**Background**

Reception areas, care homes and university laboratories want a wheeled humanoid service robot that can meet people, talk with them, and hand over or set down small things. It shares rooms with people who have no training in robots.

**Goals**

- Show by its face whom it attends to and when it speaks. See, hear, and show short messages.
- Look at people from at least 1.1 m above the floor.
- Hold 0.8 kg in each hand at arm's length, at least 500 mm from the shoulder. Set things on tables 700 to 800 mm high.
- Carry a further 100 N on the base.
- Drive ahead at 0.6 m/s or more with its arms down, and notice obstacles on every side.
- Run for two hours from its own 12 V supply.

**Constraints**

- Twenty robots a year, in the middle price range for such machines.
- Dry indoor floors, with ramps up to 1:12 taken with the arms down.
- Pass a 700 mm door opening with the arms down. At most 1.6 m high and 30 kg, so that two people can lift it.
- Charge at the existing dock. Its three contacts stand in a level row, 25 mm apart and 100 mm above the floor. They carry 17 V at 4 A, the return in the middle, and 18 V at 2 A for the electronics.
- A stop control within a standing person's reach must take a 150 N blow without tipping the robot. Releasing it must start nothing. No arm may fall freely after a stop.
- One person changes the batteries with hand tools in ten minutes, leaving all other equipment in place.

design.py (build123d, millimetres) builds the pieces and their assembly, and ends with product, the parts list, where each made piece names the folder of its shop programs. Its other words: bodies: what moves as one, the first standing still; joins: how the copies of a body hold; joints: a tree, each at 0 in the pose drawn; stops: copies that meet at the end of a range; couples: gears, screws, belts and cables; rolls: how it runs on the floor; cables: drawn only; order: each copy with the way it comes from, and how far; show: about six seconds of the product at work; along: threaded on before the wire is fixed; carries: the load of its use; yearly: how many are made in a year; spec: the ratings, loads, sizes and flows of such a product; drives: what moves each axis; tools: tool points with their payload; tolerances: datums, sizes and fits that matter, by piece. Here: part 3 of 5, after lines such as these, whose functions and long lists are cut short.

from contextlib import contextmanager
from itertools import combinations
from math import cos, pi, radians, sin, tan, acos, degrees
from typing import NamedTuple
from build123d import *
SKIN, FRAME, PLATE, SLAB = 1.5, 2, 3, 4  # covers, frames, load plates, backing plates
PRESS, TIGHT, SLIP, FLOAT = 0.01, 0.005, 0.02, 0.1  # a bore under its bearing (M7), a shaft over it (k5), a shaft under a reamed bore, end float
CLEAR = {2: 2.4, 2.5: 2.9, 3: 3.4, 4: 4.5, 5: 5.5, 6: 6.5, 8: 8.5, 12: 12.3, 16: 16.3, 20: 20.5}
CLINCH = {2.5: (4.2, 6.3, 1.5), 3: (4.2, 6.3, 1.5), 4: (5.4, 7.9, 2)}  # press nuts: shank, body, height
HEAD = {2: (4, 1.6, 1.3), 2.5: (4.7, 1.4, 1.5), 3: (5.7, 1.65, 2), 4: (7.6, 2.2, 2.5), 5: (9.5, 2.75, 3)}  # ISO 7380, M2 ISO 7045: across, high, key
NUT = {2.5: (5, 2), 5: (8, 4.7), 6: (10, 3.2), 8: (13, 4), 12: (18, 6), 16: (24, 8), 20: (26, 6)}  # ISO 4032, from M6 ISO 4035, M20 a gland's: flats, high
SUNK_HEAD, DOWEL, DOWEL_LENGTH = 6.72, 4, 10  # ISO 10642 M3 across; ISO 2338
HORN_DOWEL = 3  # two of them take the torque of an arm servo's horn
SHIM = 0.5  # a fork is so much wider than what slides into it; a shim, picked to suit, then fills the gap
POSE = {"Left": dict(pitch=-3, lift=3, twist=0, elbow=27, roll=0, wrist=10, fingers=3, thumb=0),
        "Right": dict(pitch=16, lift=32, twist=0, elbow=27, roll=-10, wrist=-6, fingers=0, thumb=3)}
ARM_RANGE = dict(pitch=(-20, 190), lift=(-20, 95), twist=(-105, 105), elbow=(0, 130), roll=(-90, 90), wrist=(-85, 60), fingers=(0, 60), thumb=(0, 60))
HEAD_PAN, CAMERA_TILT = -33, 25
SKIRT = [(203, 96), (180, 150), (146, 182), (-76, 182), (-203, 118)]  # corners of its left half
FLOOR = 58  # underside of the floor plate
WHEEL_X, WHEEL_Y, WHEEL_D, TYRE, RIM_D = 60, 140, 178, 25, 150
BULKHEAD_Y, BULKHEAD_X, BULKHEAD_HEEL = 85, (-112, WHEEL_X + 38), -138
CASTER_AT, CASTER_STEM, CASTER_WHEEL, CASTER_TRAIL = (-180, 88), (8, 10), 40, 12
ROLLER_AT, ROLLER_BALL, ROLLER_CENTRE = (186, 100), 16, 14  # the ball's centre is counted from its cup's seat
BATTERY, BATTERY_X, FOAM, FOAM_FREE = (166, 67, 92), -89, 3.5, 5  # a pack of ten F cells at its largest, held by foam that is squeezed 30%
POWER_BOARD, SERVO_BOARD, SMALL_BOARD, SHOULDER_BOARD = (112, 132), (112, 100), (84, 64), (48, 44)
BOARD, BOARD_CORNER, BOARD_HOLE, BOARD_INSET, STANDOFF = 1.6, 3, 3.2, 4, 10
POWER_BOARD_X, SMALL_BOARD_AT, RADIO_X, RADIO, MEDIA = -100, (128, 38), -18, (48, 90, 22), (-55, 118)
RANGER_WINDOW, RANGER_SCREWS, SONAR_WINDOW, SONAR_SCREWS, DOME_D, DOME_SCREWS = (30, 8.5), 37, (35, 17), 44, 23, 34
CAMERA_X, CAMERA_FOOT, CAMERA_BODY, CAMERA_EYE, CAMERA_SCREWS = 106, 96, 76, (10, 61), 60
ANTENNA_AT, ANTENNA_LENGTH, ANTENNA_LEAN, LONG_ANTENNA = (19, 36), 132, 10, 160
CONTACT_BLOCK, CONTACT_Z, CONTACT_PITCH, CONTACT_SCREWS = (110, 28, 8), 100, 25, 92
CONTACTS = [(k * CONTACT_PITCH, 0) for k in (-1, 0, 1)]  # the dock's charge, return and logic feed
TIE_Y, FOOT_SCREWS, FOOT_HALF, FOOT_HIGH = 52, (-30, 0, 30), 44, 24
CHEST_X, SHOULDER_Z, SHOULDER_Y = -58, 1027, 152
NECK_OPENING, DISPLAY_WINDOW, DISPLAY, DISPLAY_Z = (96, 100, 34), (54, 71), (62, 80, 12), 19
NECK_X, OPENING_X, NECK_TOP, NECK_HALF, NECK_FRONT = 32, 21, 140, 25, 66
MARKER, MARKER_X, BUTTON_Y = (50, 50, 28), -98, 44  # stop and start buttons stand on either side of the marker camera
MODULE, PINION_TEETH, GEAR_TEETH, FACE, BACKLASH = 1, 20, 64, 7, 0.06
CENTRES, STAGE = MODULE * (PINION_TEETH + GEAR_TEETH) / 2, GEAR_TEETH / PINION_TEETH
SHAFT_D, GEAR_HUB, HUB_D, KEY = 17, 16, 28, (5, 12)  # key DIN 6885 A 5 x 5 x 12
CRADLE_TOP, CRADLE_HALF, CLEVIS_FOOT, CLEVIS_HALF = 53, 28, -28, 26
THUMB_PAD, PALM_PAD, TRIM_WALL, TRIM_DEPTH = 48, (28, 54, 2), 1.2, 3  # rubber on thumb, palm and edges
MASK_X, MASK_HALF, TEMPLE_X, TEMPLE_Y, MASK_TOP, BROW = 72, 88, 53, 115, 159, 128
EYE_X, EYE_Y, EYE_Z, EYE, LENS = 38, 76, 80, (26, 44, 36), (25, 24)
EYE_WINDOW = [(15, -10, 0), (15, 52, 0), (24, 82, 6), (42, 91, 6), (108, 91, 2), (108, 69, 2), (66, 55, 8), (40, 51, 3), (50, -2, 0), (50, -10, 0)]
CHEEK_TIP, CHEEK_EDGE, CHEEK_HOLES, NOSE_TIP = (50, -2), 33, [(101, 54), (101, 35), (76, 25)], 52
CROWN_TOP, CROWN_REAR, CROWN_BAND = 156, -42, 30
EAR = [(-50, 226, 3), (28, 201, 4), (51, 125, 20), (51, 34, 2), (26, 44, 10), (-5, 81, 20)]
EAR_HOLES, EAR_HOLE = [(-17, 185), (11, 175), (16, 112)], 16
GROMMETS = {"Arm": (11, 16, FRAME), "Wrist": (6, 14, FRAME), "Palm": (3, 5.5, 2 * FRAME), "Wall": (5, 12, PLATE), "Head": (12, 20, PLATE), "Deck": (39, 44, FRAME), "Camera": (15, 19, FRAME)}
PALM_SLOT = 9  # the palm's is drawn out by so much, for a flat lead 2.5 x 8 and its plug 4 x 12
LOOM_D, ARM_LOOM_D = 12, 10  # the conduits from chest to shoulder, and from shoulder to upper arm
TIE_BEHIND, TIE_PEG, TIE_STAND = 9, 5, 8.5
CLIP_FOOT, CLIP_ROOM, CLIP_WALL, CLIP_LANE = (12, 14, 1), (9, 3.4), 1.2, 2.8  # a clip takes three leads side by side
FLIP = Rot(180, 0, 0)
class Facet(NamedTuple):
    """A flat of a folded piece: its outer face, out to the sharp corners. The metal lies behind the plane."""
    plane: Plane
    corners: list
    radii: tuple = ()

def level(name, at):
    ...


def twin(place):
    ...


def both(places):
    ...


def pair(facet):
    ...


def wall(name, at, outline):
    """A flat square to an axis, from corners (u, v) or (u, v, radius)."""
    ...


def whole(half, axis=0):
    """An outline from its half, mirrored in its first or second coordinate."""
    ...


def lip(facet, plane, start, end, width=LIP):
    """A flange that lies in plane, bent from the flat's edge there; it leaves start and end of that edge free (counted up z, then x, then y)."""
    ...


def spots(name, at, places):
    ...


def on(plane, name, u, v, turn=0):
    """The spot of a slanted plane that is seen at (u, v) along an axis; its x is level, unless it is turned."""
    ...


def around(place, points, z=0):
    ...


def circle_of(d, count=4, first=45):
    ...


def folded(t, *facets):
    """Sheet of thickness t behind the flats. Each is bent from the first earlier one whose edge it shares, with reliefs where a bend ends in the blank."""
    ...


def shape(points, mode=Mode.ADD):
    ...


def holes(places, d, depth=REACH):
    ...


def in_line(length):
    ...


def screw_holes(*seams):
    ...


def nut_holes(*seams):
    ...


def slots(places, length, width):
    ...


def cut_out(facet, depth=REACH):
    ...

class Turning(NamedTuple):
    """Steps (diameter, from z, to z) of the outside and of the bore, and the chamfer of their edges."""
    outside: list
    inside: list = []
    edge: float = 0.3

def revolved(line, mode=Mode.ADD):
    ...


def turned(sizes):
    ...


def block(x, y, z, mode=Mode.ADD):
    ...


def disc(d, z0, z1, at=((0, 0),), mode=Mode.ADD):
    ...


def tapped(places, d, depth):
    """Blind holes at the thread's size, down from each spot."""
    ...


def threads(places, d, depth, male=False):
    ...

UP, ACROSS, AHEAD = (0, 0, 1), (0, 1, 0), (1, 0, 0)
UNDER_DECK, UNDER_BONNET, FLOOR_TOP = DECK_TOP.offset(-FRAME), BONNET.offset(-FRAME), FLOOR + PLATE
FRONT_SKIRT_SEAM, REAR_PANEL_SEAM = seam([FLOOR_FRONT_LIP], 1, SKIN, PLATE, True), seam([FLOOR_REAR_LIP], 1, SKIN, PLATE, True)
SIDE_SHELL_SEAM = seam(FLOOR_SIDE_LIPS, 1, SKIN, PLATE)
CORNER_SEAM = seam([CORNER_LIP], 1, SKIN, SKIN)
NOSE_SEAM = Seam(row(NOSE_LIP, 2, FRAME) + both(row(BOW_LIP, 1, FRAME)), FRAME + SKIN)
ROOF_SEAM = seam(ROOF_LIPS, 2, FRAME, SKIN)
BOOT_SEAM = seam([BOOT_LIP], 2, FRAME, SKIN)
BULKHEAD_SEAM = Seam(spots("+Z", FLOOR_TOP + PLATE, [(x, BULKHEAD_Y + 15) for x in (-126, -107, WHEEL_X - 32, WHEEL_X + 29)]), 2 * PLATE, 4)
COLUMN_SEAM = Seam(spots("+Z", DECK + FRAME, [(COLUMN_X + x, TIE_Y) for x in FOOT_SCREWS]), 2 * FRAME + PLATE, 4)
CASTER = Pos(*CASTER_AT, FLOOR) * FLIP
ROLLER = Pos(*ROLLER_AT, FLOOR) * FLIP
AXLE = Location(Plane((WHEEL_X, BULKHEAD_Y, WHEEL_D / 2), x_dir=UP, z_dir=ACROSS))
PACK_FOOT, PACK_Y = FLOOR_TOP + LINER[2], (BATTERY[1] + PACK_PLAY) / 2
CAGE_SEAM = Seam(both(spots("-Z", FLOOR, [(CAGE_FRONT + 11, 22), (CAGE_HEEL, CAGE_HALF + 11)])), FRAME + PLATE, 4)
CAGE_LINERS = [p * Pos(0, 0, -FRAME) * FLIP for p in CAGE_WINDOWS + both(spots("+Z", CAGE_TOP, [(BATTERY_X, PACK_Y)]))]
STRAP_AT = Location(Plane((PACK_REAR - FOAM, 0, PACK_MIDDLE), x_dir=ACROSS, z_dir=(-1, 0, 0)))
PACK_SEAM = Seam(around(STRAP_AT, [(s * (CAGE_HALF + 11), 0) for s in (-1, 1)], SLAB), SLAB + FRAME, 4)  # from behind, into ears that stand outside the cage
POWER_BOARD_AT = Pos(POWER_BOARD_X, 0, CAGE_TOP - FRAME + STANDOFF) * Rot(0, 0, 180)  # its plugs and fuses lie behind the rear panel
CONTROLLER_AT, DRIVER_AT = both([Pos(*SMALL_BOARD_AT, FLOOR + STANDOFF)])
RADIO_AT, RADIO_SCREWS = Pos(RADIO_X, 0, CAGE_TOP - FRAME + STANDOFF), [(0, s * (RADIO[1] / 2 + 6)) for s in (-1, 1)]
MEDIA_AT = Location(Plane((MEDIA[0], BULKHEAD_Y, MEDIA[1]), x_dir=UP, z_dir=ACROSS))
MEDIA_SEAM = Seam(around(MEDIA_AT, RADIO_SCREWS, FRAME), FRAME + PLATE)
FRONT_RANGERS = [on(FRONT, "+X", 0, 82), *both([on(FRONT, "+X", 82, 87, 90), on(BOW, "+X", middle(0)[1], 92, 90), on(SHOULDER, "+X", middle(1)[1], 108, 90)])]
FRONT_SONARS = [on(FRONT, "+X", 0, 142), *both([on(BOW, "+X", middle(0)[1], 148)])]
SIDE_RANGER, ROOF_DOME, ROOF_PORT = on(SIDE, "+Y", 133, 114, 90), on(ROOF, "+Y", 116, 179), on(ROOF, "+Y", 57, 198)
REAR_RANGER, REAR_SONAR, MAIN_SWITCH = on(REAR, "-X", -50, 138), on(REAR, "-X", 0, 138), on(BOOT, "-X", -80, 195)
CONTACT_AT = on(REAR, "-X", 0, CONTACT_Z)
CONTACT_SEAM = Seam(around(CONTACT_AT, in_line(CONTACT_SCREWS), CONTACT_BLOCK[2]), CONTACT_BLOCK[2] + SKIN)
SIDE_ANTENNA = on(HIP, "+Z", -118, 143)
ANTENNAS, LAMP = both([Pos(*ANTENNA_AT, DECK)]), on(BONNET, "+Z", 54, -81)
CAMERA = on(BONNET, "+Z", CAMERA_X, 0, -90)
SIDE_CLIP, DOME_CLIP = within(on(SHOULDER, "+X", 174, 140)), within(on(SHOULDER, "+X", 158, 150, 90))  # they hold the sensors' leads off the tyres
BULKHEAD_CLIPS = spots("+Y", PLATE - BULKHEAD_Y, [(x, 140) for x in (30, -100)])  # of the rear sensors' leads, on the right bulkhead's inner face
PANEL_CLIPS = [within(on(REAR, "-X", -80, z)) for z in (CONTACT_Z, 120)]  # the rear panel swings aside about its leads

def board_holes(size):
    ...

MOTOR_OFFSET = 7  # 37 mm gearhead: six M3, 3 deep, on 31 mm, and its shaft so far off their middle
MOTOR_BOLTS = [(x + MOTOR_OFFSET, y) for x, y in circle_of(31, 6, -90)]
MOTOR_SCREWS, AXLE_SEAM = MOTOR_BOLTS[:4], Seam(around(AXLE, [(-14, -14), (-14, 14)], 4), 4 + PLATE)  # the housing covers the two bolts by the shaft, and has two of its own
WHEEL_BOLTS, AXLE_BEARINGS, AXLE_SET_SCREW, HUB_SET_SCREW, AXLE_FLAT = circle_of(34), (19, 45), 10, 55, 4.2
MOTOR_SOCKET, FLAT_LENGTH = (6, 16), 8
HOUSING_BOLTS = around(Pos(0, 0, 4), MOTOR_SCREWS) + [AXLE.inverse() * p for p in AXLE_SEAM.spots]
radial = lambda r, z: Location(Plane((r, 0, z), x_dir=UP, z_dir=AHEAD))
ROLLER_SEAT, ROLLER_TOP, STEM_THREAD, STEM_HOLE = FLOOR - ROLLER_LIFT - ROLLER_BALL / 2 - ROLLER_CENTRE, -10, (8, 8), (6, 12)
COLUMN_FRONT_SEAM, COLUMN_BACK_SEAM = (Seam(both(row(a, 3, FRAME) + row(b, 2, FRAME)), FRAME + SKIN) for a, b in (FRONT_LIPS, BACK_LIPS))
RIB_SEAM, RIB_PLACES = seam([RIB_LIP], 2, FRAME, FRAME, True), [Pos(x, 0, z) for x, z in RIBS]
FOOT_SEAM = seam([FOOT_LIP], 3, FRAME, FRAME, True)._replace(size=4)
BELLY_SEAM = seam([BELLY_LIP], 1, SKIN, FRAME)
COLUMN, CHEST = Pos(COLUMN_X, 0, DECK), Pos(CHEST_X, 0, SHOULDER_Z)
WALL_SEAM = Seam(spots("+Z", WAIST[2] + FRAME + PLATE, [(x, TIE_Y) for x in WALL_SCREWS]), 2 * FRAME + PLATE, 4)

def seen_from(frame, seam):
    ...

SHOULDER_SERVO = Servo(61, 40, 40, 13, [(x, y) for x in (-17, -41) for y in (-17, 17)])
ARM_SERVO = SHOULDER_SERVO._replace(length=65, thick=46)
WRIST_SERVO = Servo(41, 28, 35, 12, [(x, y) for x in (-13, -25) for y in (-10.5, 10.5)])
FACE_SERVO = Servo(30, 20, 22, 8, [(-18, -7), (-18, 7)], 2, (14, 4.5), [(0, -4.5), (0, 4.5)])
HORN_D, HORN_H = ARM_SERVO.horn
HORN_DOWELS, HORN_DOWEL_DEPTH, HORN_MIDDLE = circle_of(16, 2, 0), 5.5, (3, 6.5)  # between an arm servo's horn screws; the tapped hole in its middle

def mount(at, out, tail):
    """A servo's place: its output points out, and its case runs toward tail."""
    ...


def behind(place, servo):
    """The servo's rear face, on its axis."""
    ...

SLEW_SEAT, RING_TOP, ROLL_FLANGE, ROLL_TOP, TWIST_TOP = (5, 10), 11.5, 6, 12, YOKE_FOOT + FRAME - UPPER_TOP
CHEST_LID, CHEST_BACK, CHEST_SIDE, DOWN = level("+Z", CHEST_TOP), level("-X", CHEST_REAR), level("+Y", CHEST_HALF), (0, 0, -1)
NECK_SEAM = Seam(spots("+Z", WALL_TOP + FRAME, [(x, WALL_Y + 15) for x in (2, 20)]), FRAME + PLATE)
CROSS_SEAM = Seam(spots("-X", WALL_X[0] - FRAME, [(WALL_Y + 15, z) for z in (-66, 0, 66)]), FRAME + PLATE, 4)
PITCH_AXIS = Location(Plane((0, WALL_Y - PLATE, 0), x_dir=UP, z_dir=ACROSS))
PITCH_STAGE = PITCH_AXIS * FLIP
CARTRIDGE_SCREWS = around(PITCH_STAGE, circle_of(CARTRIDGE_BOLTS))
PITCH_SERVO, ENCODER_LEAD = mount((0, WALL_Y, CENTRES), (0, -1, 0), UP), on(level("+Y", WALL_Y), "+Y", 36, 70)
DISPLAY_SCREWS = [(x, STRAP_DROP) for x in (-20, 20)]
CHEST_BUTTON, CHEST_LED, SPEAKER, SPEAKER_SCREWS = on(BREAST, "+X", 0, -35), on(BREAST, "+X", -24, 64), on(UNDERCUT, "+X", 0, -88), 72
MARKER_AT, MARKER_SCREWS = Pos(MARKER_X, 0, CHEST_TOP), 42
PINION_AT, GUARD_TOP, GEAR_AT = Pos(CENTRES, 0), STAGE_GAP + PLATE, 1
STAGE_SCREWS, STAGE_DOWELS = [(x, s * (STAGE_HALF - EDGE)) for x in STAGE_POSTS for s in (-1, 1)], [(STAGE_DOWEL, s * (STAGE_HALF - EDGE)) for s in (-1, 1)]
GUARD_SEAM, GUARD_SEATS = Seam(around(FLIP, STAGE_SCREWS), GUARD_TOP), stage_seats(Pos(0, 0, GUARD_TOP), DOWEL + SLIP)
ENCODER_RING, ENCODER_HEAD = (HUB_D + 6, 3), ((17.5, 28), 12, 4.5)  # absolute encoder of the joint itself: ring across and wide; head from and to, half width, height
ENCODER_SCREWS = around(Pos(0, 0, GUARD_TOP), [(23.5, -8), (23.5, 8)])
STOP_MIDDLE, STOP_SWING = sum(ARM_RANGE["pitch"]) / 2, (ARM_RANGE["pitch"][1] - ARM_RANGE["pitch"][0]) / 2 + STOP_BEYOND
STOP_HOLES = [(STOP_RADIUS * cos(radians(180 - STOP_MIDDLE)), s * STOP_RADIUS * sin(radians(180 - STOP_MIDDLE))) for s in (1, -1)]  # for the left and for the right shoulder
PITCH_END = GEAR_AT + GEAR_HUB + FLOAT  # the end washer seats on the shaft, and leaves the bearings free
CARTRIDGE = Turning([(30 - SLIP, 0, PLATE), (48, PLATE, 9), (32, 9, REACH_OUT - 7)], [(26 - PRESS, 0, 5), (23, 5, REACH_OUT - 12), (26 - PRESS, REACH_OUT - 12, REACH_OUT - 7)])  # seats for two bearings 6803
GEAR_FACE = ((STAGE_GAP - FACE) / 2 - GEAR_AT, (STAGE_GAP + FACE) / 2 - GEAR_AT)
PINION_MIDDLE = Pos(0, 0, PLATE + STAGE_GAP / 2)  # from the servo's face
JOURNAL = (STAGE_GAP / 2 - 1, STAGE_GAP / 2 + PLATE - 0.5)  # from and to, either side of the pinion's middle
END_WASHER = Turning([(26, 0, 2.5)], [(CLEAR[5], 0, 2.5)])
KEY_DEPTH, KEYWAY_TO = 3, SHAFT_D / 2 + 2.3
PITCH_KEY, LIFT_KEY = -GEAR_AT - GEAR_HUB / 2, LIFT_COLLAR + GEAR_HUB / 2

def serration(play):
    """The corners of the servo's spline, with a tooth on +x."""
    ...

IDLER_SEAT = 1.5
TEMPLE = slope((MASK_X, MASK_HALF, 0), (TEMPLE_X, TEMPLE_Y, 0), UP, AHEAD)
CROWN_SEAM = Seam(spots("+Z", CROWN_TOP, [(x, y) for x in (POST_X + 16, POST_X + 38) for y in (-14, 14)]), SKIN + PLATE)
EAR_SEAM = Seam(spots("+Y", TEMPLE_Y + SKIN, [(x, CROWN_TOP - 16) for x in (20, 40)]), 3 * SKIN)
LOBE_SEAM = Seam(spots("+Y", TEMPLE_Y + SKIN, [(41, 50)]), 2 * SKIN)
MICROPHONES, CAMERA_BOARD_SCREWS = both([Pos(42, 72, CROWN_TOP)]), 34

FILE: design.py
def make_crown():
    y, x, low = TEMPLE_Y - SKIN, MASK_X - SKIN - 0.5, CROWN_TOP - CROWN_BAND
    with BuildPart() as crown:
        top = wall("+Z", CROWN_TOP, whole([(x, MASK_HALF - 2), (TEMPLE_X - 2, y), (5, y), (CROWN_REAR, 50, 20)], 1))
        folded(SKIN, top, lip(top, level("+X", x), 5, 5, CROWN_BAND), *pair(lip(top, level("+Y", y), 4, 3, 24)))
        slots(spots("+X", x, [(k * 52, low + 11) for k in (-1, 0, 1)]), 32, 3)
        holes(MICROPHONES, CLEAR[8])
        screw_holes(CROWN_SEAM)
        nut_holes(EAR_SEAM._replace(spots=both(EAR_SEAM.spots)))
    return crown.part


def make_mask():
    cheek = lambda y: CHEEK_TIP[1] + (CHEEK_EDGE - CHEEK_TIP[1]) * (y - CHEEK_TIP[0]) / (TEMPLE_Y - CHEEK_TIP[0])
    (nose, _), bridge, brow, (outer, top), (_, low), under, inner_corner = [c[:2] for c in EYE_WINDOW[1:8]]
    lower = under[1] + (low - under[1]) * (MASK_HALF - under[0]) / (outer - under[0])
    face = wall("+X", MASK_X, whole([(nose, NOSE_TIP, 5), (*bridge, 6), (*brow, 6), (70, top), (70, under[1] + 2), (*under, 8), (*inner_corner, 3), (*CHEEK_TIP, 2),
                                     (MASK_HALF, cheek(MASK_HALF)), (MASK_HALF, MASK_TOP), (MASK_HALF - 4, MASK_TOP), (62, BROW, 8)]))
    temple = Facet(TEMPLE, [on(TEMPLE, "+X", y, z).position for y, z in ((MASK_HALF, cheek(MASK_HALF)), (TEMPLE_Y, CHEEK_EDGE), (TEMPLE_Y, MASK_TOP), (MASK_HALF, MASK_TOP))])
    side = wall("+Y", TEMPLE_Y, [(TEMPLE_X, CHEEK_EDGE), (TEMPLE_X, MASK_TOP), (12, MASK_TOP - 4, 3), (12, 128, 3), (33, 110, 10), (33, 43, 3)])
    with BuildPart() as mask:
        folded(SKIN, face, *pair(temple), *pair(side))
        for s in (1, -1):  # each eye's window runs on round the bend
            cut_out(wall("+X", MASK_X, [(s * y, z) for y, z in ((69, top), (MASK_HALF + 0.5, top), (MASK_HALF + 0.5, lower), (MASK_HALF - 4, lower), (69, under[1] + 2))]))
        rest = Facet(TEMPLE, [on(TEMPLE, "+X", y, z).position for y, z in ((MASK_HALF - 2, top), (outer, top), (outer, low), (MASK_HALF + 3, lower), (MASK_HALF - 2, lower))], (0, 2, 2))
        for half in pair(rest):
            cut_out(half)
        holes(both([on(TEMPLE if y > MASK_HALF else face.plane, "+X", y, z) for y, z in CHEEK_HOLES]), 9)
        slots(spots("+X", MASK_X, [(0, 112)]), 30, 8)
        screw_holes(EAR_SEAM._replace(spots=both(EAR_SEAM.spots)))
        nut_holes(LOBE_SEAM._replace(spots=both(LOBE_SEAM.spots)))
    return mask.part


EAR_AT = Pos(0, TEMPLE_Y + SKIN / 2, 0)


def make_ear():
    with BuildPart() as ear:
        folded(SKIN, wall("+Y", SKIN / 2, EAR))
        holes(spots("+Y", 0, EAR_HOLES), EAR_HOLE)
        screw_holes(*[seen_from(EAR_AT.inverse(), s) for s in (EAR_SEAM, LOBE_SEAM)])
    return ear.part


def bare_board(size):
    with BuildPart() as board:
        with BuildSketch():
            RectangleRounded(*size, BOARD_CORNER)
            with Locations(*board_holes(size)):
                Circle(BOARD_HOLE / 2, mode=Mode.SUBTRACT)
        extrude(amount=BOARD)
    return board.part


def make_power_board():
    return bare_board(POWER_BOARD)


def make_motor_driver_board():
    return bare_board(SMALL_BOARD)


def make_controller_board():
    return bare_board(SMALL_BOARD)


def make_servo_board():
    return bare_board(SERVO_BOARD)


def make_shoulder_board():
    return bare_board(SHOULDER_BOARD)


# ---------------------------------------------------------------- bought parts, by their outsides
def hexagon(flats, z0, z1, mode=Mode.ADD):
    with BuildSketch(Plane.XY.offset(z0)) as sketch:
        RegularPolygon(flats / 2, 6, major_radius=False)
    extrude(sketch.sketch, amount=z1 - z0, mode=mode)


def make_ring(outside, inside, z0, z1):
    with BuildPart() as ring:
        disc(outside, z0, z1)
        disc(inside, z0, z1, mode=Mode.SUBTRACT)
    return ring.part


def make_screw(d, length):
    across, high, key = HEAD[d]
    with BuildPart() as screw:
        revolved([(0, -length), (0.38 * d, -length), (d / 2, 0.12 * d - length), (d / 2, 0), (across / 2, 0), (across / 2, 0.2 * high), (0.41 * across, 0.65 * high), (0.28 * across, high), (0, high)])
        hexagon(key, 0.35 * high, high, Mode.SUBTRACT)
    return screw.part


def make_sunk_screw(length):
    with BuildPart() as screw:
        revolved([(0, -length), (1.15, -length), (1.5, 0.35 - length), (1.5, 1.5 - SUNK_HEAD / 2), (SUNK_HEAD / 2, 0), (0, 0)])
        hexagon(2, -1.1, 0, Mode.SUBTRACT)
    return screw.part


def make_dowel(length, d=DOWEL):
    return make_turned(Turning([(d, 0, length)], edge=d / 10))

def make_tapping_screw():
    with BuildPart() as screw:
        revolved([(0, -6.5), (0.2, -6.5), (1.1, -4.7), (1.1, 0), (2.1, 0), (2.1, 1), (1.4, 1.8), (0, 1.8)])
    return screw.part


def make_set_screw(length):
    with BuildPart() as screw:
        revolved([(0, -length), (1.55, -length), (2, 0.5 - length), (2, 0), (0, 0)])
        hexagon(2, -2, 0, Mode.SUBTRACT)
    return screw.part


def make_press_nut(d):
    shank, body, high = CLINCH[d]
    with BuildPart() as nut:
        turned(Turning([(shank, -0.9, 0), (body, 0, high)], [(d, -0.9, high)], 0))
    return nut.part


def make_nut(d):
    with BuildPart() as nut:
        hexagon(NUT[d][0], 0, NUT[d][1])
        Hole(d / 2)
    return nut.part


BEARINGS = {"685": (5, 11, 5), "6800": (10, 19, 5), "6803": (17, 26, 5), "F6701": (12, 18, 4), "F6703": (17, 23, 4), "RAU3005": (30, 41, 5)}


def make_inner_ring(kind):
    d, outside, width = BEARINGS[kind]
    return make_turned(Turning([(d + 0.32 * (outside - d), 0, width)], [(d, 0, width)], 0.15))


def make_outer_ring(kind):
    d, outside, width = BEARINGS[kind]
    shield, race = d + 0.32 * (outside - d) + 0.2, outside - 0.28 * (outside - d)
    with BuildPart() as ring:
        turned(Turning([(outside, 0, width - 1), (outside + 1.5, width - 1, width)] if kind[0] == "F" else [(outside, 0, width)], [(race, 0, 0.2), (shield, 0.2, width - 0.2), (race, width - 0.2, width)], 0))
        chamfer([e for e in ring.edges().filter_by(GeomType.CIRCLE) if abs(e.radius - outside / 2) < 0.01 and not 0.1 < e.center().Z < width - 0.1], 0.15)
    return ring.part


def make_key():
    with BuildPart() as key:
        with BuildSketch():
            SlotOverall(KEY[1], KEY[0])
        extrude(amount=KEY[0])
    return key.part


def make_encoder_head():
    x, half, high = ENCODER_HEAD
    with BuildPart() as head:
        block(x, (-half, half), (GUARD_TOP, GUARD_TOP + high))
        holes(ENCODER_SCREWS, CLEAR[2.5], high)
    return head.part


def servo_threads(servo):
    rear = behind(Location(), servo)
    return threads(around(Location(), servo.holes) + around(rear, servo.holes) + [rear], servo.screw, 6)


BUS_BAY = 8  # holds the two keyed sockets of the bus


def make_servo_case(servo):
    tail = servo.nose - servo.length
    with BuildPart() as case:
        block((tail, servo.nose), (-servo.width / 2, servo.width / 2), (-servo.thick, 0))
        chamfer(case.edges().filter_by(Axis.Z).group_by(Axis.X)[-1], servo.width / 8)
        fillet(case.edges().filter_by(Axis.Z).group_by(Axis.X)[0], 1)
        rear = behind(Location(), servo)
        tapped(around(Location(), servo.holes) + around(rear, servo.holes) + [rear], servo.screw, 6)
        disc(6.1, -4, 0, mode=Mode.SUBTRACT)
        if servo is SHOULDER_SERVO:
            disc(HORN_D, -0.5, 0, mode=Mode.SUBTRACT)
            disc(10.1, -4, -2, mode=Mode.SUBTRACT)
        block((tail, tail + BUS_BAY), (-servo.width / 4, servo.width / 4), (-servo.thick, BUS_BAY - servo.thick), Mode.SUBTRACT)
    return case.part


horn_top = lambda servo: Pos(0, 0, servo.horn[1])


def make_servo_horn(servo):
    d, high = servo.horn
    with BuildPart() as horn:
        turned(Turning([(6, -4, 0.5), (d, 0.5, high)]))
        tapped(around(horn_top(servo), servo.bolts), servo.screw, high - 0.5)
        if servo is ARM_SERVO:
            tapped(around(horn_top(servo), HORN_DOWELS), HORN_DOWEL - PRESS, high - 0.5)
            tapped([horn_top(servo)], *HORN_MIDDLE)
    return horn.part


def make_servo_spline():
    with BuildPart() as spline:
        disc(6, -4, 0)
        disc(10, -4, -2)
        with BuildSketch():
            shape(serration(-2 * SLIP))
        extrude(amount=12)
    return spline.part


MOTOR_FACE = Pos(0, 0, -PLATE)


def make_gearmotor():
    with BuildPart() as motor:
        with Locations((MOTOR_OFFSET, 0)):
            add(make_turned(Turning([(32, -75, -62), (34, -62, -30), (37, -30, -PLATE)], edge=0.6)))
        disc(12, -PLATE, 3)
        tapped(around(MOTOR_FACE, MOTOR_BOLTS), 3, 3.6)
        disc(6.1, -8, 3, mode=Mode.SUBTRACT)
    return motor.part


def make_gearmotor_shaft():
    with BuildPart() as shaft:
        turned(Turning([(MOTOR_SOCKET[0] - SLIP, -8, 18)]))
        block((2.5, 4), (-3, 3), (4, 18), Mode.SUBTRACT)
    return shaft.part


WHEEL_MIDDLE = WHEEL_Y - BULKHEAD_Y


def make_wheel_rim():
    z0, z1 = WHEEL_MIDDLE - TYRE / 2 + 1, WHEEL_MIDDLE + TYRE / 2 - 1
    with BuildPart() as rim:
        revolved([(8.1, 65), (RIM_D / 2 - 6, 65), (RIM_D / 2 - 4, z0), (RIM_D / 2, z0), (RIM_D / 2, z1), (RIM_D / 2 - 4, z1), (RIM_D / 2 - 6, 69), (8.1, 69)])
        with Locations(*WHEEL_BOLTS):
            Hole(CLEAR[4] / 2)
        with Locations(*circle_of(92, 6, 0)):
            Hole(14)
    return rim.part


def make_tyre():
    with BuildPart() as tyre:
        with BuildSketch(Plane.XZ) as section:
            with Locations(((RIM_D + WHEEL_D) / 4, WHEEL_MIDDLE)):
                Rectangle((WHEEL_D - RIM_D) / 2, TYRE)
            fillet(section.vertices().group_by(Axis.X)[-1], 12)
        revolve(axis=Axis.Z)
    return tyre.part


CASTER_HUB = Location(Plane((-CASTER_TRAIL, 0, FLOOR - CASTER_WHEEL / 2), x_dir=AHEAD, z_dir=ACROSS))


def make_caster_plate():
    with BuildPart() as plate:
        turned(Turning([(CASTER_STEM[0], -CASTER_STEM[1], 0), (28, 0, 7), (8, 7, 12)]))
    return plate.part


def make_caster_fork():
    x, _, z = CASTER_HUB.position
    with BuildPart() as fork:
        with BuildSketch(Plane.XZ):
            shape([(11, 7), (11, 12), (x + 6, z + 5), (x - 6, z + 5), (-19, 7)])
        extrude(amount=11, both=True)
        block((-40, 40), (-9, 9), (12, 60), Mode.SUBTRACT)
        disc(8.1, 7, 12, mode=Mode.SUBTRACT)
        with Locations(CASTER_HUB):
            Cylinder(2.5, 22)
    return fork.part


def make_caster_wheel():
    with BuildPart() as wheel:
        turned(Turning([(CASTER_WHEEL, -8.5, 8.5)], [(5.1, -8.5, 8.5)], 1.5))
    return wheel.part


def make_roller_cup():
    with BuildPart() as cup:
        turned(Turning([(6, -8, 0), (ROLLER_BALL + 3, 0, ROLLER_CENTRE + 3)], edge=0.5))
        with Locations((0, 0, ROLLER_CENTRE)):
            Sphere(ROLLER_BALL / 2 + 0.05, mode=Mode.SUBTRACT)
    return cup.part


def make_roller_ball():
    with BuildPart() as ball:
        Sphere(ROLLER_BALL / 2)
    return ball.part


def make_battery():
    with BuildPart() as pack:
        Box(*BATTERY, align=(Align.CENTER, Align.CENTER, Align.MIN))
        fillet(pack.edges().filter_by(Axis.Z), 12)
    return pack.part


def make_radio():  # the media server has the same case
    x, y, z = RADIO
    with BuildPart() as radio:
        block((-x / 2, x / 2), (-y / 2, y / 2), (0, z))
        fillet(radio.edges().filter_by(Axis.Z), 3)
        block((-8, 8), (-y / 2 - 11, y / 2 + 11), (0, FRAME))
        with Locations(*RADIO_SCREWS):
            Hole(CLEAR[3] / 2)
    return radio.part


ears = lambda pitch: around(Pos(0, 0, -SKIN), in_line(pitch))


def sensor_back(length, width, pitch, radius=3):
    """The plate behind a cover that a sensor is screwed by."""
    with BuildSketch(Plane.XY.offset(-SKIN)) as plate:
        RectangleRounded(length, width, radius)
    extrude(plate.sketch, amount=-5)
    tapped(ears(pitch), 3, 5)


def make_ranger():
    with BuildPart() as ranger:
        sensor_back(44.5, 10, RANGER_SCREWS)
        block((-14.7, 14.7), (-6.5, 6.5), (-14, -SKIN))
        block((-14, 14), (-3.6, 3.6), (-SKIN, -0.3))
    return ranger.part


def make_sonar():
    with BuildPart() as sonar:
        sensor_back(50, 20, SONAR_SCREWS)
        block((-18, 18), (-10, 10), (-13, -SKIN))
        disc(15.6, -SKIN, 0.5, in_line(17.6))
        disc(11, -1, 0.5, in_line(17.6), Mode.SUBTRACT)
    return sonar.part


def make_motion_sensor():
    with BuildPart() as sensor:
        with Locations((0, 0, -1)):
            Sphere(DOME_D / 2, arc_size1=0, align=(Align.CENTER, Align.CENTER, Align.MIN))
        disc(DOME_D, -SKIN, -1)
        sensor_back(42, 26, DOME_SCREWS, 12)
    return sensor.part


def make_speaker():
    with BuildPart() as speaker:
        sensor_back(80, 26, SPEAKER_SCREWS)
        disc(22, -15, -SKIN)
    return speaker.part


def make_marker_camera():
    with BuildPart() as camera:
        block((-MARKER[0] / 2, MARKER[0] / 2), (-MARKER[1] / 2, MARKER[1] / 2), (-SKIN - MARKER[2], -SKIN))
        disc(28, -SKIN, -0.3)
        tapped(ears(MARKER_SCREWS), 3, 6)
    return camera.part


DISPLAY_BACK = around(Pos(0, 0, -SKIN - DISPLAY[2]) * Rot(0, 180, 0), DISPLAY_SCREWS)


def make_display():
    with BuildPart() as display:
        block((-DISPLAY[0] / 2, DISPLAY[0] / 2), (-DISPLAY[1] / 2, DISPLAY[1] / 2), (-SKIN - DISPLAY[2], -SKIN))
        with BuildSketch(Plane.XY.offset(-SKIN)):
            RectangleRounded(DISPLAY_WINDOW[0] - 1, DISPLAY_WINDOW[1] - 1, 1)
        extrude(amount=1)
        tapped(DISPLAY_BACK, 3, 6)
    return display.part


PANEL_PARTS = {"lamp": Turning([(12, -18, 0), (20, 0, 4), (15, 4, 7)], edge=1), "stop": Turning([(14, -32, -14), (16, -14, 0), (22, 0, 11), (28, 11, 24)], edge=0.9),
               "microphone": Turning([(8, -9, 0), (28, 0, 6), (20, 6, 10)], edge=1), "led": Turning([(3, -4, 0), (5.8, 0, 1), (5, 1, 7), (3.4, 7, 8.6)], edge=0)}


def make_turned(sizes):
    with BuildPart() as part:
        turned(sizes)
    return part.part


def grommet_steps(kind):
    bore, hole, grip = GROMMETS[kind]
    rim = min(0.4 * (hole - bore), 2)
    return Turning([(hole + rim, -grip - 1.5, -grip), (hole, -grip, 0), (hole + 2 * rim, 0, 1.5)], [(bore, -grip - 1.5, 1.5)], 0.15)


def make_grommet(kind):
    return make_turned(grommet_steps(kind))


def make_palm_grommet():
    outside, inside, _ = grommet_steps("Palm")
    with BuildPart() as grommet:
        for steps, mode in ((outside, Mode.ADD), (inside, Mode.SUBTRACT)):
            for width, z0, z1 in steps:
                with BuildSketch(Plane.XY.offset(z0)):
                    SlotCenterToCenter(PALM_SLOT, width)
                extrude(amount=z1 - z0, mode=mode)
    return grommet.part


TRIMS = {"Finger": (FRAME, 24), "Cap": (SKIN, 30), "Notch": (FRAME + SLAB, 8)}  # the edge's thickness, and the length


def make_trim(kind):
    """A rubber channel over an edge that runs along x."""
    grip, length = TRIMS[kind]
    with BuildPart() as trim:
        block((-length / 2, length / 2), (-grip / 2 - TRIM_WALL, grip / 2 + TRIM_WALL), (-TRIM_DEPTH, TRIM_WALL))
        fillet(trim.edges().filter_by(Axis.X).group_by(Axis.Z)[-1], 1)
        block((-length / 2, length / 2), (-grip / 2, grip / 2), (-TRIM_DEPTH, 0), Mode.SUBTRACT)
    return trim.part


ELBOW_THREAD, ELBOW_MOUTH = 10, radial(22, 12)


def make_loom_elbow():  # opens on a hinge to take the loom; its inside is not drawn
    reach, _, high = ELBOW_MOUTH.position
    with BuildPart() as elbow:
        turned(Turning([(20, -ELBOW_THREAD, 0), (25, 0, 2.5), (17, 2.5, high)], edge=0))
        with Locations((0, 0, high)):
            Sphere(8.8)
        with Locations(radial(reach / 2, high)):
            Cylinder(8.2, reach)
    return elbow.part


def make_loom_tie(d):  # its barbed peg snaps into a sheet
    with BuildPart() as tie:
        with Locations(radial(0, TIE_STAND)):
            Cylinder(d / 2 + 1.5, 4.8)
        block((-4, 4), (-4, 4), (0, TIE_STAND - d / 2 - 0.3))
        revolved([(0, 0), (TIE_PEG / 2 - 0.05, 0), (TIE_PEG / 2 - 0.05, -FRAME), (TIE_PEG / 2 + 0.5, -FRAME), (TIE_PEG / 2 - 0.5, -FRAME - 1.2), (0, -FRAME - 1.2)])
        with Locations(radial(0, TIE_STAND)):
            Cylinder(d / 2 + 0.3, 4.8, mode=Mode.SUBTRACT)
    return tie.part


def make_cable_tie():
    with BuildPart() as band:
        disc(ARM_LOOM_D + 3.2, -2.4, 2.4)
        block((ARM_LOOM_D / 2, ARM_LOOM_D / 2 + 5), (-3, 3), (-2.4, 2.4))
        disc(ARM_LOOM_D + 0.6, -2.4, 2.4, mode=Mode.SUBTRACT)
    return band.part


def make_cable_clip():  # its latch is not drawn
    (length, width, foot), (wide, high) = CLIP_FOOT, CLIP_ROOM
    with BuildPart() as clip:
        with BuildSketch():
            RectangleRounded(length, width, 2)
        extrude(amount=foot)
        block((-length / 4, length / 4), (-wide / 2 - CLIP_WALL, wide / 2 + CLIP_WALL), (foot, foot + high + CLIP_WALL))
        block((-length / 4, length / 4), (-wide / 2, wide / 2), (foot, foot + high), Mode.SUBTRACT)
    return clip.part


def make_rocker_switch():
    with BuildPart() as switch:
        block((-9.5, 9.5), (-6.35, 6.35), (-11, 0))
        block((-10.5, 10.5), (-7.5, 7.5), (0, 2))
        block((-3.9, 3.9), (-2.4, 2.4), (-17, -11))
        with BuildSketch(Plane.XZ):
            shape([(-8.3, 2), (8.3, 2), (8.3, 5), (-8.3, 3)])
        extrude(amount=5, both=True)
    return switch.part


def antenna(knuckle, direction, length):
    with BuildPart() as rod:
        turned(Turning([(6, -8, 0), (14, 0, 6), (11, 6, knuckle)], edge=0.5))
        with Locations((0, 0, knuckle)):
            Sphere(6.5)
        with Locations(Plane((0, 0, knuckle), z_dir=direction)):
            Cone(6, 3, length - knuckle, align=(Align.CENTER, Align.CENTER, Align.MIN))
    return rod.part


leaning = lambda angle: Vector(-sin(radians(angle)), 0, cos(radians(angle)))


def make_antenna():
    return antenna(14, leaning(ANTENNA_LEAN), ANTENNA_LENGTH)


def make_side_antenna():
    seat = Plane(twin(SIDE_ANTENNA))
    return antenna(16, seat.to_local_coords(seat.origin + leaning(6)), LONG_ANTENNA)


CAMERA_SCREW_PLACES, CAMERA_PLINTH, CAMERA_LENS = around(Rot(0, 0, 90) * FLIP, in_line(CAMERA_SCREWS)), 16, 30
CAMERA_TRUNNION = Location(Plane((CAMERA_EYE[0], 0, CAMERA_EYE[1]), x_dir=AHEAD, z_dir=(0, -1, 0)))
CAMERA_BAY = 6  # holds its sockets
CAMERA_WINDOW = radial(CAMERA_BODY / 2 - 2, 29)


def make_camera_base():
    with BuildPart() as base:
        revolved([(0, 0), (CAMERA_FOOT / 2, 0), (CAMERA_FOOT / 2, 6), (CAMERA_BODY / 2 + 1, CAMERA_PLINTH), (6, CAMERA_PLINTH), (6, CAMERA_PLINTH + 6), (0, CAMERA_PLINTH + 6)])
        tapped(CAMERA_SCREW_PLACES, 4, 9)
        disc(26, 0, CAMERA_BAY, mode=Mode.SUBTRACT)
    return base.part


def make_camera_turret():
    with BuildPart() as turret:
        disc(CAMERA_BODY, CAMERA_PLINTH, 83)
        fillet(turret.edges().sort_by(Axis.Z)[-1], 27)
        disc(12.1, CAMERA_PLINTH, CAMERA_PLINTH + 6.5, mode=Mode.SUBTRACT)
        with Locations(CAMERA_TRUNNION):
            Cylinder(23, 38, mode=Mode.SUBTRACT)
            Cylinder(3.05, 48, mode=Mode.SUBTRACT)
        block((CAMERA_EYE[0], 60), (-19, 19), (CAMERA_EYE[1] - 20, 90), Mode.SUBTRACT)
        tapped([CAMERA_WINDOW * Pos(0, 0, 4)], 12, 4)
    return turret.part


def make_camera_head():
    with BuildPart() as head:
        Cylinder(22.5, 37)
        fillet(head.edges().filter_by(GeomType.CIRCLE), 4)
        Cylinder(3, 47)
        with Locations(radial(CAMERA_LENS / 2, 0)):
            Cylinder(17.5, CAMERA_LENS)
    return head.part


def make_eye_camera():
    with BuildPart() as camera:
        block((-EYE[0] / 2 - BOARD, -EYE[0] / 2), (-20, 20), (-15, 15))
        with Locations(radial((LENS[1] - EYE[0] / 2) / 2, 0)):
            Cylinder(LENS[0] / 2, LENS[1] + EYE[0] / 2)
        tapped([radial(LENS[1], 0)], 14, 1.5)
        holes(spots("-X", -EYE[0] / 2, in_line(CAMERA_BOARD_SCREWS)), 2.4)
    return camera.part


# ---------------------------------------------------------------- the build, step by step: where each copy goes, what it moves with, and the way it comes
HOME, LEFT, RIGHT, BACK = Location(), ACROSS, (0, -1, 0), (-1, 0, 0)
COPIES, BODIES, JOINS, JOINTS, STOPS, DRIVES, COUPLES, TOOLS, ORDER = {}, {}, [], [], [], [], [], [], []


class bench:
    body, frame, mirrored, steps = "frame", HOME, False, ORDER


def link(body, frame=HOME, mirrored=None):
    """From here on pieces belong to this body, and are placed in its frame; the right side is the left one's mirror image."""
    bench.body, bench.frame, bench.mirrored = body, frame, bench.mirrored if mirrored is None else mirrored


def placed(place):
    return twin(bench.frame * place) if bench.mirrored else bench.frame * place


def heading(place, direction):
    v = (bench.frame * place * Pos(direction)).position - (bench.frame * place).position
    return [round(c, 6) for c in (v.X, -v.Y if bench.mirrored else v.Y, v.Z)]


def copy_of(piece, place=HOME, body=None):
    COPIES.setdefault(piece, []).append(placed(place))
    name = f"{piece}-{len(COPIES[piece])}"
    BODIES.setdefault(body or bench.body, []).append(name)
    return name


def step(names, place=HOME, come=UP, travel=60):
    moves = {"path": [heading(place, move) for move in come]} if isinstance(come, list) else {"from": heading(place, come), "travel": travel}
    bench.steps.append({"put": names, **(moves if bench.steps else {})})
    return names


def put(piece, place=HOME, come=UP, travel=60, body=None):
    return step([copy_of(piece, place, body)], place, come, travel)[0]


def put_all(piece, places, travel, lowered=0):
    """Small parts, each along its own axis, after it is lowered so far into a hollow; those that come the same way go in together."""
    ways = {}
    for place in places:
        ways.setdefault(tuple(round(c, 3) for c in heading(place, UP)), []).append(place)
    come = lambda place: [place.z_axis.direction * travel, (0, 0, lowered)] if lowered else place.z_axis.direction
    return [name for some in ways.values() for name in step([copy_of(piece, p) for p in some], HOME, come(some[0]), travel)]


@contextmanager
def aside(name, come=UP, travel=100, place=HOME):
    """What is put inside is built on the bench first, and goes on as one."""
    outer, state = bench.steps, (bench.body, bench.frame)
    bench.steps = []
    yield
    outer.append({"group": name, "steps": bench.steps})
    first, bench.steps = len(outer) == 1, outer
    link(*state)
    step(["@" + name], place, come, travel)
    if first:
        outer[-1] = {"put": outer[-1]["put"]}


def screws(places, d, length):
    """A screw or set screw that ends in metal goes in with medium threadlocker; one that ends in plastic goes in dry."""
    return put_all(f"Screw M{d}x{length}", places, length + 2)


def sunk_screws(places, length):
    return put_all(f"Sunk screw M3x{length}", places, length + 2)


def dowels(places, length, deep, into, d=DOWEL):
    """Pressed so deep into their holes."""
    names = put_all(f"Dowel {d}x{length}", [p * Pos(0, 0, -deep) for p in places], deep + 2)
    JOINS.extend([name, into, "press"] for name in names)
    return names


def fasten(*seams):
    for s in seams:
        screws(s.spots, s.size, next(n for n in (6, 8, 10, 12, 16) if n >= s.grip + CLINCH[s.size][2]))


def sheet(piece, *seams, place=HOME, lowered=0):
    """A coated sheet gets its press nuts before anything else."""
    name = put(piece, place)
    for s in seams:
        JOINS.extend([nut, name, "press"] for nut in put_all(f"Press nut M{s.size}", [p * Pos(0, 0, -s.grip) * FLIP for p in s.spots], 4, lowered))
    return name


def panel(piece, come, *seams, travel=100, lowered=0):
    with aside(f"{piece} {len(COPIES.get(piece, ())) + 1}", come, travel):
        return sheet(piece, *seams, lowered=lowered)


def doubled(s):
    return s._replace(spots=both(s.spots))


def on_side(s, sign):
    return s._replace(spots=[p for p in s.spots if p.position.Y * sign > 0])


def standoffs(sheet, board, places):
    JOINS.extend([name, sheet, "press"] for name in step([copy_of("Standoff", p) for p in around(board, places, -STANDOFF)], board, DOWN, STANDOFF + 2))


def stick(piece, places, sheet):
    """Self-adhesive pieces, each pressed onto its spot."""
    JOINS.extend([name, sheet, "glue"] for name in put_all(piece, places, 4))


def fit_board(piece, board, size):
    put(piece, board, UP, 20)
    screws(around(board, board_holes(size), BOARD), 3, 6)


def sensors(piece, places, pitch, come=DOWN):
    for place in places:
        put(piece, place, come, 14)
        screws(around(place, in_line(pitch)), 3, 6)


def through_panel(piece, place, d, t, travel=35):
    put(piece, place, UP, travel)
    put(f"Nut M{d}", place * Pos(0, 0, -t) * FLIP, UP, travel)


def grommet(kind, place, sheet):
    JOINS.append([put(f"{kind} grommet", place, UP, 10), sheet, "snap"])


def trim(kind, place, sheet):
    JOINS.append([put(f"{kind} trim", place, UP, TRIM_DEPTH + 1), sheet, "glue"])


def bearing(kind, place, come, travel, inner_body, outer_body):
    return step([copy_of(f"Bearing {kind} inner", place, inner_body), copy_of(f"Bearing {kind} outer", place, outer_body)], place, come, travel)


def hinge(name, on_body, place, limits=None, now=0):
    """A joint about the z of place, for the body that bears its name; limits are counted from the hanging arm."""
    axis = [c * (-1 if bench.mirrored else 1) for c in heading(place, UP)]
    JOINTS.append({"name": name, "type": "hinge", "on": on_body, "moves": name, "at": list(placed(place).position), "axis": axis, **({"range": [a - now for a in limits]} if limits else {})})


def about(direction, at=(0, 0, 0), x_dir=None):
    return Location(Plane(at, x_dir=x_dir, z_dir=direction))


# N m rated and peak at the joint, degrees a second. In arms and neck, rated is a third of stall or less: 7 W at most in an aluminium case on aluminium sheet,
# which it bears without end. Peak is the current limit set in each servo
RATINGS = {"Shoulder": (9.7, 14, 60), "Arm": (4.5, 8.4, 90), "Wrist": (1.3, 2.5, 120), "Face": (0.25, 0.5, 200)}
SERVOS = {"Shoulder": SHOULDER_SERVO, "Arm": ARM_SERVO, "Wrist": WRIST_SERVO, "Face": FACE_SERVO}


def drive(joint, pair_of, rated, peak, speed):
    DRIVES.append({"joint": joint, "by": pair_of, "rated": rated, "peak": peak, "speed": speed, "brake": False})


def servo(kind, joint, place, moves, come=DOWN, travel=20):
    """The case on the present link, the output on the link moves = (body, frame)."""
    here, case = (bench.body, bench.frame), copy_of(f"{kind} servo", place)
    link(*moves[:2])
    output = copy_of(f"{kind} servo output", moves[2] if len(moves) > 2 else place)
    link(*here)
    drive(joint, step([case, output], place, come, travel), *RATINGS[kind])
    return output


def servo_screws(place, kind, grip, which=slice(None)):
    screws(around(place, SERVOS[kind].holes[which], grip), SERVOS[kind].screw, 6 if grip <= FRAME else 8)


def horn_screws(place, kind="Arm", grip=FRAME, length=6):
    screws(around(place * horn_top(SERVOS[kind]), SERVOS[kind].bolts, grip), SERVOS[kind].screw, length)


def horn_dowels(place, length, horn):
    dowels(around(place, HORN_DOWELS, HORN_H), length, HORN_DOWEL_DEPTH, horn, HORN_DOWEL)


def shim_case(place, kind, shims, which=slice(None)):
    """A servo in a fork, already screwed to one leg: shimmed, and screwed to the other. shims: where they lie on its rear face."""
    rear = behind(place, SERVOS[kind])
    for shim in shims:
        put("Case shim", rear * shim, AHEAD, 36)
    servo_screws(rear, kind, FRAME + SHIM, which)


def close_fork(place, kind, come):
    """A fork over horn and idler: screwed to the horn, shimmed, and screwed to the idler."""
    rear = behind(place, SERVOS[kind])
    horn_screws(place)
    step([copy_of("Horn shim", rear * horn_top(SERVOS[kind]))], HOME, come, 30)
    horn_screws(rear, kind, FRAME + SHIM, 8)


def slewing_ring(kind, place, bolts, grip, length, moves, output):
    """A crossed-roller bearing round a horn, with its ring on the present link and its hub on the link moves."""
    here = bench.body
    with aside(f"{moves[0]} bearing", UP, 20, place):
        ring = put(f"{kind} ring", place)
        inside, outside = bearing("RAU3005", place * Pos(0, 0, SLEW_SEAT[0]), DOWN, 20, moves[0], here)
        put("Race spacer", place * Pos(0, 0, FRAME), DOWN, 10)
        link(*moves)
        hub = put(f"{kind} hub", output, DOWN, 20)
        put(f"{kind} spacer", output * Pos(0, 0, SLEW_SEAT[1]), UP, 10)
    JOINS.extend([[inside, hub, "press"], [outside, ring, "press"]])
    screws(around(place, bolts, grip), 2.5, length)


def servo_with_idler(kind, joint, place, moves, come, travel):
    """A hinge that is carried on both sides: by the horn, and opposite by an idler on a ball bearing."""
    here, seat = (bench.body, bench.frame), behind(place, SERVOS[kind])
    output = moves[2] if len(moves) > 2 else place
    with aside(f"{joint} servo", come, travel):
        horn = servo(kind, joint, place, moves)
        pin = put("Idler pin", seat, UP, 10)
        screws([seat * Pos(0, 0, 5.5)], 2.5, 10)
        with aside(f"{joint} idler", UP, 10, seat):
            link(*moves[:2])
            idler = put("Idler", behind(output, SERVOS[kind]))
            inside, outside = bearing("685", behind(output, SERVOS[kind]) * Pos(0, 0, IDLER_SEAT), UP, 10, here[0], moves[0])
    JOINS.extend([[outside, idler, "press"], [inside, pin, "press"]])
    return horn


def build_wheel_drive(side):
    wheel = f"{side.lower()} wheel"
    hinge(wheel, "frame", AXLE)
    with aside(f"{wheel} drive", UP, 200):
        plate = sheet(f"{side} bulkhead", COLUMN_SEAM, AXLE_SEAM, *[MEDIA_SEAM] * (side == "Left"))
        if side == "Left":
            put("Media server", MEDIA_AT, UP, 30)
            fasten(MEDIA_SEAM)
        else:
            stick("Cable clip", map(twin, BULKHEAD_CLIPS), plate)
        drive(wheel, step([copy_of("Gearmotor", AXLE), copy_of("Gearmotor shaft", AXLE, wheel)], AXLE, DOWN, 25), 2.2, 2.5, 480)  # the peak at the driver's limit of 2.9 A
        with aside(f"{wheel} axle", UP, 25, AXLE):
            housing = put("Axle housing", AXLE)
            with aside(f"{wheel} inner bearing", DOWN, 75, AXLE):  # pressed on while the axle stands on the anvil, and into the housing by its outer ring
                axle = put("Wheel axle", AXLE, body=wheel)
                rings = [bearing("6800", AXLE * Pos(0, 0, AXLE_BEARINGS[0]), UP, 55, wheel, "frame")]
            rings.append(bearing("6800", AXLE * Pos(0, 0, AXLE_BEARINGS[1]), UP, 30, wheel, "frame"))  # by both rings at once, with axle and housing on a stepped anvil
        JOINS.extend(join for inside, outside in rings for join in ([inside, axle, "press"], [outside, housing, "press"]))
        screws([AXLE * p for p in HOUSING_BOLTS], 3, 10)
        link(wheel)
        put("Set screw M4x4", AXLE * radial(2.5 + 4, AXLE_SET_SCREW), UP, 12)
        put("Wheel hub", AXLE, UP, 25)
        put("Set screw M4x6", AXLE * radial(AXLE_FLAT + 6, HUB_SET_SCREW), UP, 10)
        step([copy_of("Wheel rim", AXLE), copy_of("Tyre", AXLE)], AXLE, UP, 30)
        screws(around(AXLE, WHEEL_BOLTS, 69), 4, 10)
    fasten(BULKHEAD_SEAM)


def build_caster(side):
    swivel, wheel = f"{side.lower()} caster", f"{side.lower()} caster wheel"
    hinge(swivel, "frame", CASTER)
    hinge(wheel, swivel, CASTER * CASTER_HUB)
    step([copy_of("Caster plate", CASTER), copy_of("Caster fork", CASTER, swivel), copy_of("Caster wheel", CASTER * CASTER_HUB, wheel)], CASTER, UP, 30)
    put(f"Nut M{CASTER_STEM[0]}", CASTER * Pos(0, 0, -PLATE) * FLIP, UP, 15)


def build_roller(side):
    ball, seat = f"{side.lower()} roller ball", ROLLER * Pos(0, 0, ROLLER_SEAT)
    centre = seat * Pos(0, 0, ROLLER_CENTRE)
    JOINTS.append({"name": ball, "type": "ball", "on": "frame", "moves": ball, "at": list(placed(centre).position), "axis": list(UP), "slack": True})
    through_panel("Roller stem", ROLLER, STEM_THREAD[0], PLATE, 15)
    step([copy_of("Roller cup", seat), copy_of("Roller ball", centre, ball)], ROLLER, UP, 12)


def each_side():
    for side in ("Left", "Right"):
        bench.mirrored = side == "Right"
        yield side
    bench.mirrored = False


def build_base():
    link("frame")
    floor = sheet("Floor plate", FRONT_SKIRT_SEAM, REAR_PANEL_SEAM, *map(doubled, (SIDE_SHELL_SEAM, BULKHEAD_SEAM)))
    for board in (CONTROLLER_AT, DRIVER_AT):
        standoffs(floor, board, board_holes(SMALL_BOARD))
    for side in each_side():
        build_caster(side)
        build_roller(side)
    stick("Battery liner", both([Pos(BATTERY_X, PACK_Y, FLOOR_TOP)]), floor)
    with aside("battery cage", UP, 110):
        cage = sheet("Battery cage", CAGE_SEAM, PACK_SEAM)
        standoffs(cage, POWER_BOARD_AT, board_holes(POWER_BOARD))
        standoffs(cage, RADIO_AT, RADIO_SCREWS)
        stick("Battery liner", CAGE_LINERS, cage)
        fit_board("Power board", POWER_BOARD_AT, POWER_BOARD)
        put("Radio", RADIO_AT)
        screws(around(RADIO_AT, RADIO_SCREWS, FRAME), 3, 6)
    fasten(CAGE_SEAM)
    for side in each_side():
        build_wheel_drive(side)
    fit_board("Controller board", CONTROLLER_AT, SMALL_BOARD)
    fit_board("Motor driver board", DRIVER_AT, SMALL_BOARD)
    with aside("front skirt", AHEAD):
        stick("Cable clip", both([SIDE_CLIP, DOME_CLIP]), sheet("Front skirt", NOSE_SEAM))
        sensors("Ranger", FRONT_RANGERS, RANGER_SCREWS)
        sensors("Sonar", FRONT_SONARS, SONAR_SCREWS)
    fasten(FRONT_SKIRT_SEAM)
    for side in each_side():
        with aside(f"{side} side shell", (Vector(*SKIRT[2]) - Vector(*SKIRT[1])).normalized(), 160):
            sheet(f"{side} side shell", ROOF_SEAM, CORNER_SEAM)
            sensors("Ranger", [SIDE_RANGER], RANGER_SCREWS)
            sensors("Motion sensor", [ROOF_DOME], DOME_SCREWS)
            if side == "Right":
                through_panel("Side antenna", SIDE_ANTENNA, 6, SKIN, 12)
        fasten(SIDE_SHELL_SEAM, CORNER_SEAM)
    with aside("deck"):
        deck = put("Deck")
        grommet("Deck", COLUMN, deck)
        grommet("Camera", CAMERA, deck)
        for place in ANTENNAS:
            through_panel("Antenna", place, 6, FRAME, 12)
        through_panel("Lamp", LAMP, 12, FRAME)
        build_camera()
    fasten(NOSE_SEAM, doubled(ROOF_SEAM))


def close_base():
    """The packs go in last, and come out first: behind the rear panel's four screws and the strap's two."""
    link("frame")
    step([copy_of("Battery", place) for place in both([Pos(BATTERY_X, PACK_Y, PACK_FOOT)])], HOME, BACK, 220)
    with aside("battery strap", BACK, 40):
        stick("Battery pad", [STRAP_AT * FLIP], put("Battery strap", STRAP_AT))
    fasten(PACK_SEAM)
    with aside("rear panel", BACK):
        rear = sheet("Rear panel", BOOT_SEAM, CONTACT_SEAM)
        stick("Cable clip", PANEL_CLIPS, rear)
        sensors("Ranger", [REAR_RANGER], RANGER_SCREWS)
        sensors("Sonar", [REAR_SONAR], SONAR_SCREWS)
        JOINS.append([put("Main switch", MAIN_SWITCH, UP, 25), rear, "press"])  # it snaps in by two barbs that are not drawn
        with aside("charging contacts", UP, 20, CONTACT_AT):
            put("Contact block", CONTACT_AT)
            put_all("Charging contact", around(CONTACT_AT, CONTACTS, CONTACT_BLOCK[2]), 22)
            put_all("Nut M5", around(CONTACT_AT * FLIP, CONTACTS), 14)
        fasten(CONTACT_SEAM)
    fasten(REAR_PANEL_SEAM, BOOT_SEAM)

def build_camera():
    head = CAMERA * CAMERA_TRUNNION * Rot(0, 0, CAMERA_TILT)
    hinge("camera pan", "frame", CAMERA, (-90, 90))
    hinge("camera tilt", "camera pan", CAMERA * CAMERA_TRUNNION, (0, 50), CAMERA_TILT)
    parts = step([copy_of("Camera base", CAMERA), copy_of("Camera turret", CAMERA, "camera pan"), copy_of("Camera head", head, "camera tilt"),
                  copy_of("Camera lens", head * radial(CAMERA_LENS, 0), "camera tilt"), copy_of("Camera sensor", CAMERA * CAMERA_WINDOW, "camera pan")], CAMERA)
    drive("camera pan", parts[:2], 0.05, 0.1, 90)
    drive("camera tilt", parts[1:3], 0.05, 0.1, 90)
    screws([CAMERA * p * Pos(0, 0, FRAME) for p in CAMERA_SCREW_PLACES], 4, 8)


def build_column():
    link("frame", COLUMN)
    top = seen_from(COLUMN.inverse() * CHEST, WALL_SEAM)
    panel("Column foot", UP, FOOT_SEAM, travel=20)
    fasten(doubled(seen_from(COLUMN.inverse(), COLUMN_SEAM)))
    beside = [(0, 6, 0), (0, 0, FOOT_HIGH + 6)]
    with aside("left column side", beside):
        sheet("Left column side", top, BELLY_SEAM)
        for k, place in enumerate(RIB_PLACES):
            with aside(f"rib {k + 1}", RIGHT, 30):
                sheet("Column rib", seen_from(place, RIB_SEAM), place=place)
            fasten(seen_from(place, on_side(RIB_SEAM, 1)))
        panel("Column front", RIGHT, COLUMN_FRONT_SEAM, travel=30)
        fasten(on_side(COLUMN_FRONT_SEAM, 1))
    fasten(on_side(FOOT_SEAM, 1))
    bench.mirrored = True
    panel("Right column side", beside, top, BELLY_SEAM)
    bench.mirrored = False
    fasten(on_side(FOOT_SEAM, -1), on_side(COLUMN_FRONT_SEAM, -1), *[seen_from(place, on_side(RIB_SEAM, -1)) for place in RIB_PLACES])
    panel("Column back", BACK, COLUMN_BACK_SEAM)
    fasten(COLUMN_BACK_SEAM)


def build_pitch_drive(side):
    pitch, angle = f"{side.lower()} pitch", POSE[side]["pitch"]
    hinge(pitch, "frame", about(RIGHT, (0, SHOULDER_Y, 0)), ARM_RANGE["pitch"], angle)
    turning, name, turned_on = PITCH_AXIS * Rot(0, 0, -angle), f"{pitch} pinion", PITCH_SERVO * Rot(0, 0, 180 / PINION_TEETH - STAGE * angle)
    hinge(name, "frame", PITCH_SERVO)
    with aside(f"{pitch} drive", UP, 60):
        plate = sheet(f"{side} shoulder wall", NECK_SEAM, CROSS_SEAM)
        grommet("Wall", ENCODER_LEAD, plate)
        dowels(around(PITCH_STAGE, STAGE_DOWELS), GUARD_TOP + PLATE, PLATE, plate)
        with aside(f"{pitch} cartridge", LEFT, 20):
            cartridge = put("Pitch cartridge", PITCH_AXIS)
            rings = [bearing("6803", PITCH_AXIS * Pos(0, 0, z), come, 10, pitch, "frame") for z, come in ((0, DOWN), (CARTRIDGE.inside[-1][1], UP))]
        sunk_screws(CARTRIDGE_SCREWS, 8)
        shaft = put("Pitch shaft", turning, UP, 100, pitch)
        JOINS.extend(join for inside, outside in rings for join in ([inside, shaft, "press"], [outside, cartridge, "press"]))
        pinion = fit_pinion(name, PITCH_SERVO, turned_on, [FLIP])
        link(pitch, CHEST)
        put("Shim ring", turning * FLIP, UP, 20)
        put("Key", turning * radial(SHAFT_D / 2 - KEY_DEPTH, PITCH_KEY), UP, 6)
        wheel = turning * FLIP * Pos(0, 0, GEAR_AT)
        with aside(f"{pitch} wheel", UP, 20, wheel):
            gear = fit_gear(wheel)
            pin, = dowels([wheel * Pos(*STOP_HOLES[0], GEAR_FACE[1])], DOWEL_LENGTH, 6, gear)
        put("End washer", turning * FLIP * Pos(0, 0, PITCH_END), UP, 5)
        screws([turning * FLIP * Pos(0, 0, PITCH_END + END_WASHER.outside[0][2])], 5, 12)
        link("frame", CHEST)
        pinion_bearing(pinion, name, turned_on * PINION_MIDDLE)  # its flange would bar the wheel's way; the anvil bears on the pinion's other end, through the wall
        fit_shoulder_servo(pitch, name, PITCH_SERVO, turned_on)
        put_all("Stage spacer", around(PITCH_STAGE, STAGE_SCREWS), 5)
        with aside(f"{pitch} guard", UP, 20, PITCH_STAGE):
            guard = fit_guard(PITCH_STAGE)
        screws(around(PITCH_STAGE * FLIP, STAGE_SCREWS, PLATE), 3, 20)
    COUPLES.append({"follows": name, "drive": pitch, "ratio": -STAGE, "between": [pinion, gear]})
    STOPS.extend({"joint": pitch, "at": STOP_MIDDLE + s * STOP_SWING - angle, "between": [pin, guard]} for s in (-1, 1))
    fasten(WALL_SEAM)


def fit_pinion(body, place, turned_on, ends):
    """The pinion, with bearings pressed onto these ends at the bench."""
    with aside(body, UP, 10, place):
        pinion = put("Shoulder pinion", turned_on * PINION_MIDDLE, body=body)
        for end in ends:
            pinion_bearing(pinion, body, turned_on * PINION_MIDDLE * end)
    return pinion


def fit_shoulder_servo(joint, body, place, turned_on):
    """After both bearings, so that no press bears on it. The spline centres it before its screws are tightened."""
    servo("Shoulder", joint, place, (body, bench.frame, turned_on))
    servo_screws(place, "Shoulder", PLATE)


def pinion_bearing(pinion, body, end):
    inside, _ = bearing("F6701", end * Pos(0, 0, JOURNAL[0] + BEARINGS["F6701"][2]) * FLIP, DOWN, 6, body, bench.body)
    JOINS.append([inside, pinion, "press"])


def fit_gear(place):
    gear = put("Shoulder gear", place)
    JOINS.append([put("Encoder ring", place * Pos(0, 0, GEAR_HUB - ENCODER_RING[1]), UP, 5), gear, "glue"])
    return gear


def fit_guard(stage):
    guard = sheet("Gear guard", seen_from(stage, GUARD_SEAM), place=stage)
    put("Encoder head", stage, UP, 10)
    screws([stage * p * Pos(0, 0, ENCODER_HEAD[2]) for p in ENCODER_SCREWS], 2.5, 8)
    return guard


NECK, PAN_OUTPUT = CHEST * Pos(NECK_X, 0, NECK_TOP - FRAME + ROLL_TOP - CLEVIS_FOOT) * Rot(0, 0, HEAD_PAN), mount((0, 0, CLEVIS_FOOT - ROLL_TOP), UP, BACK)
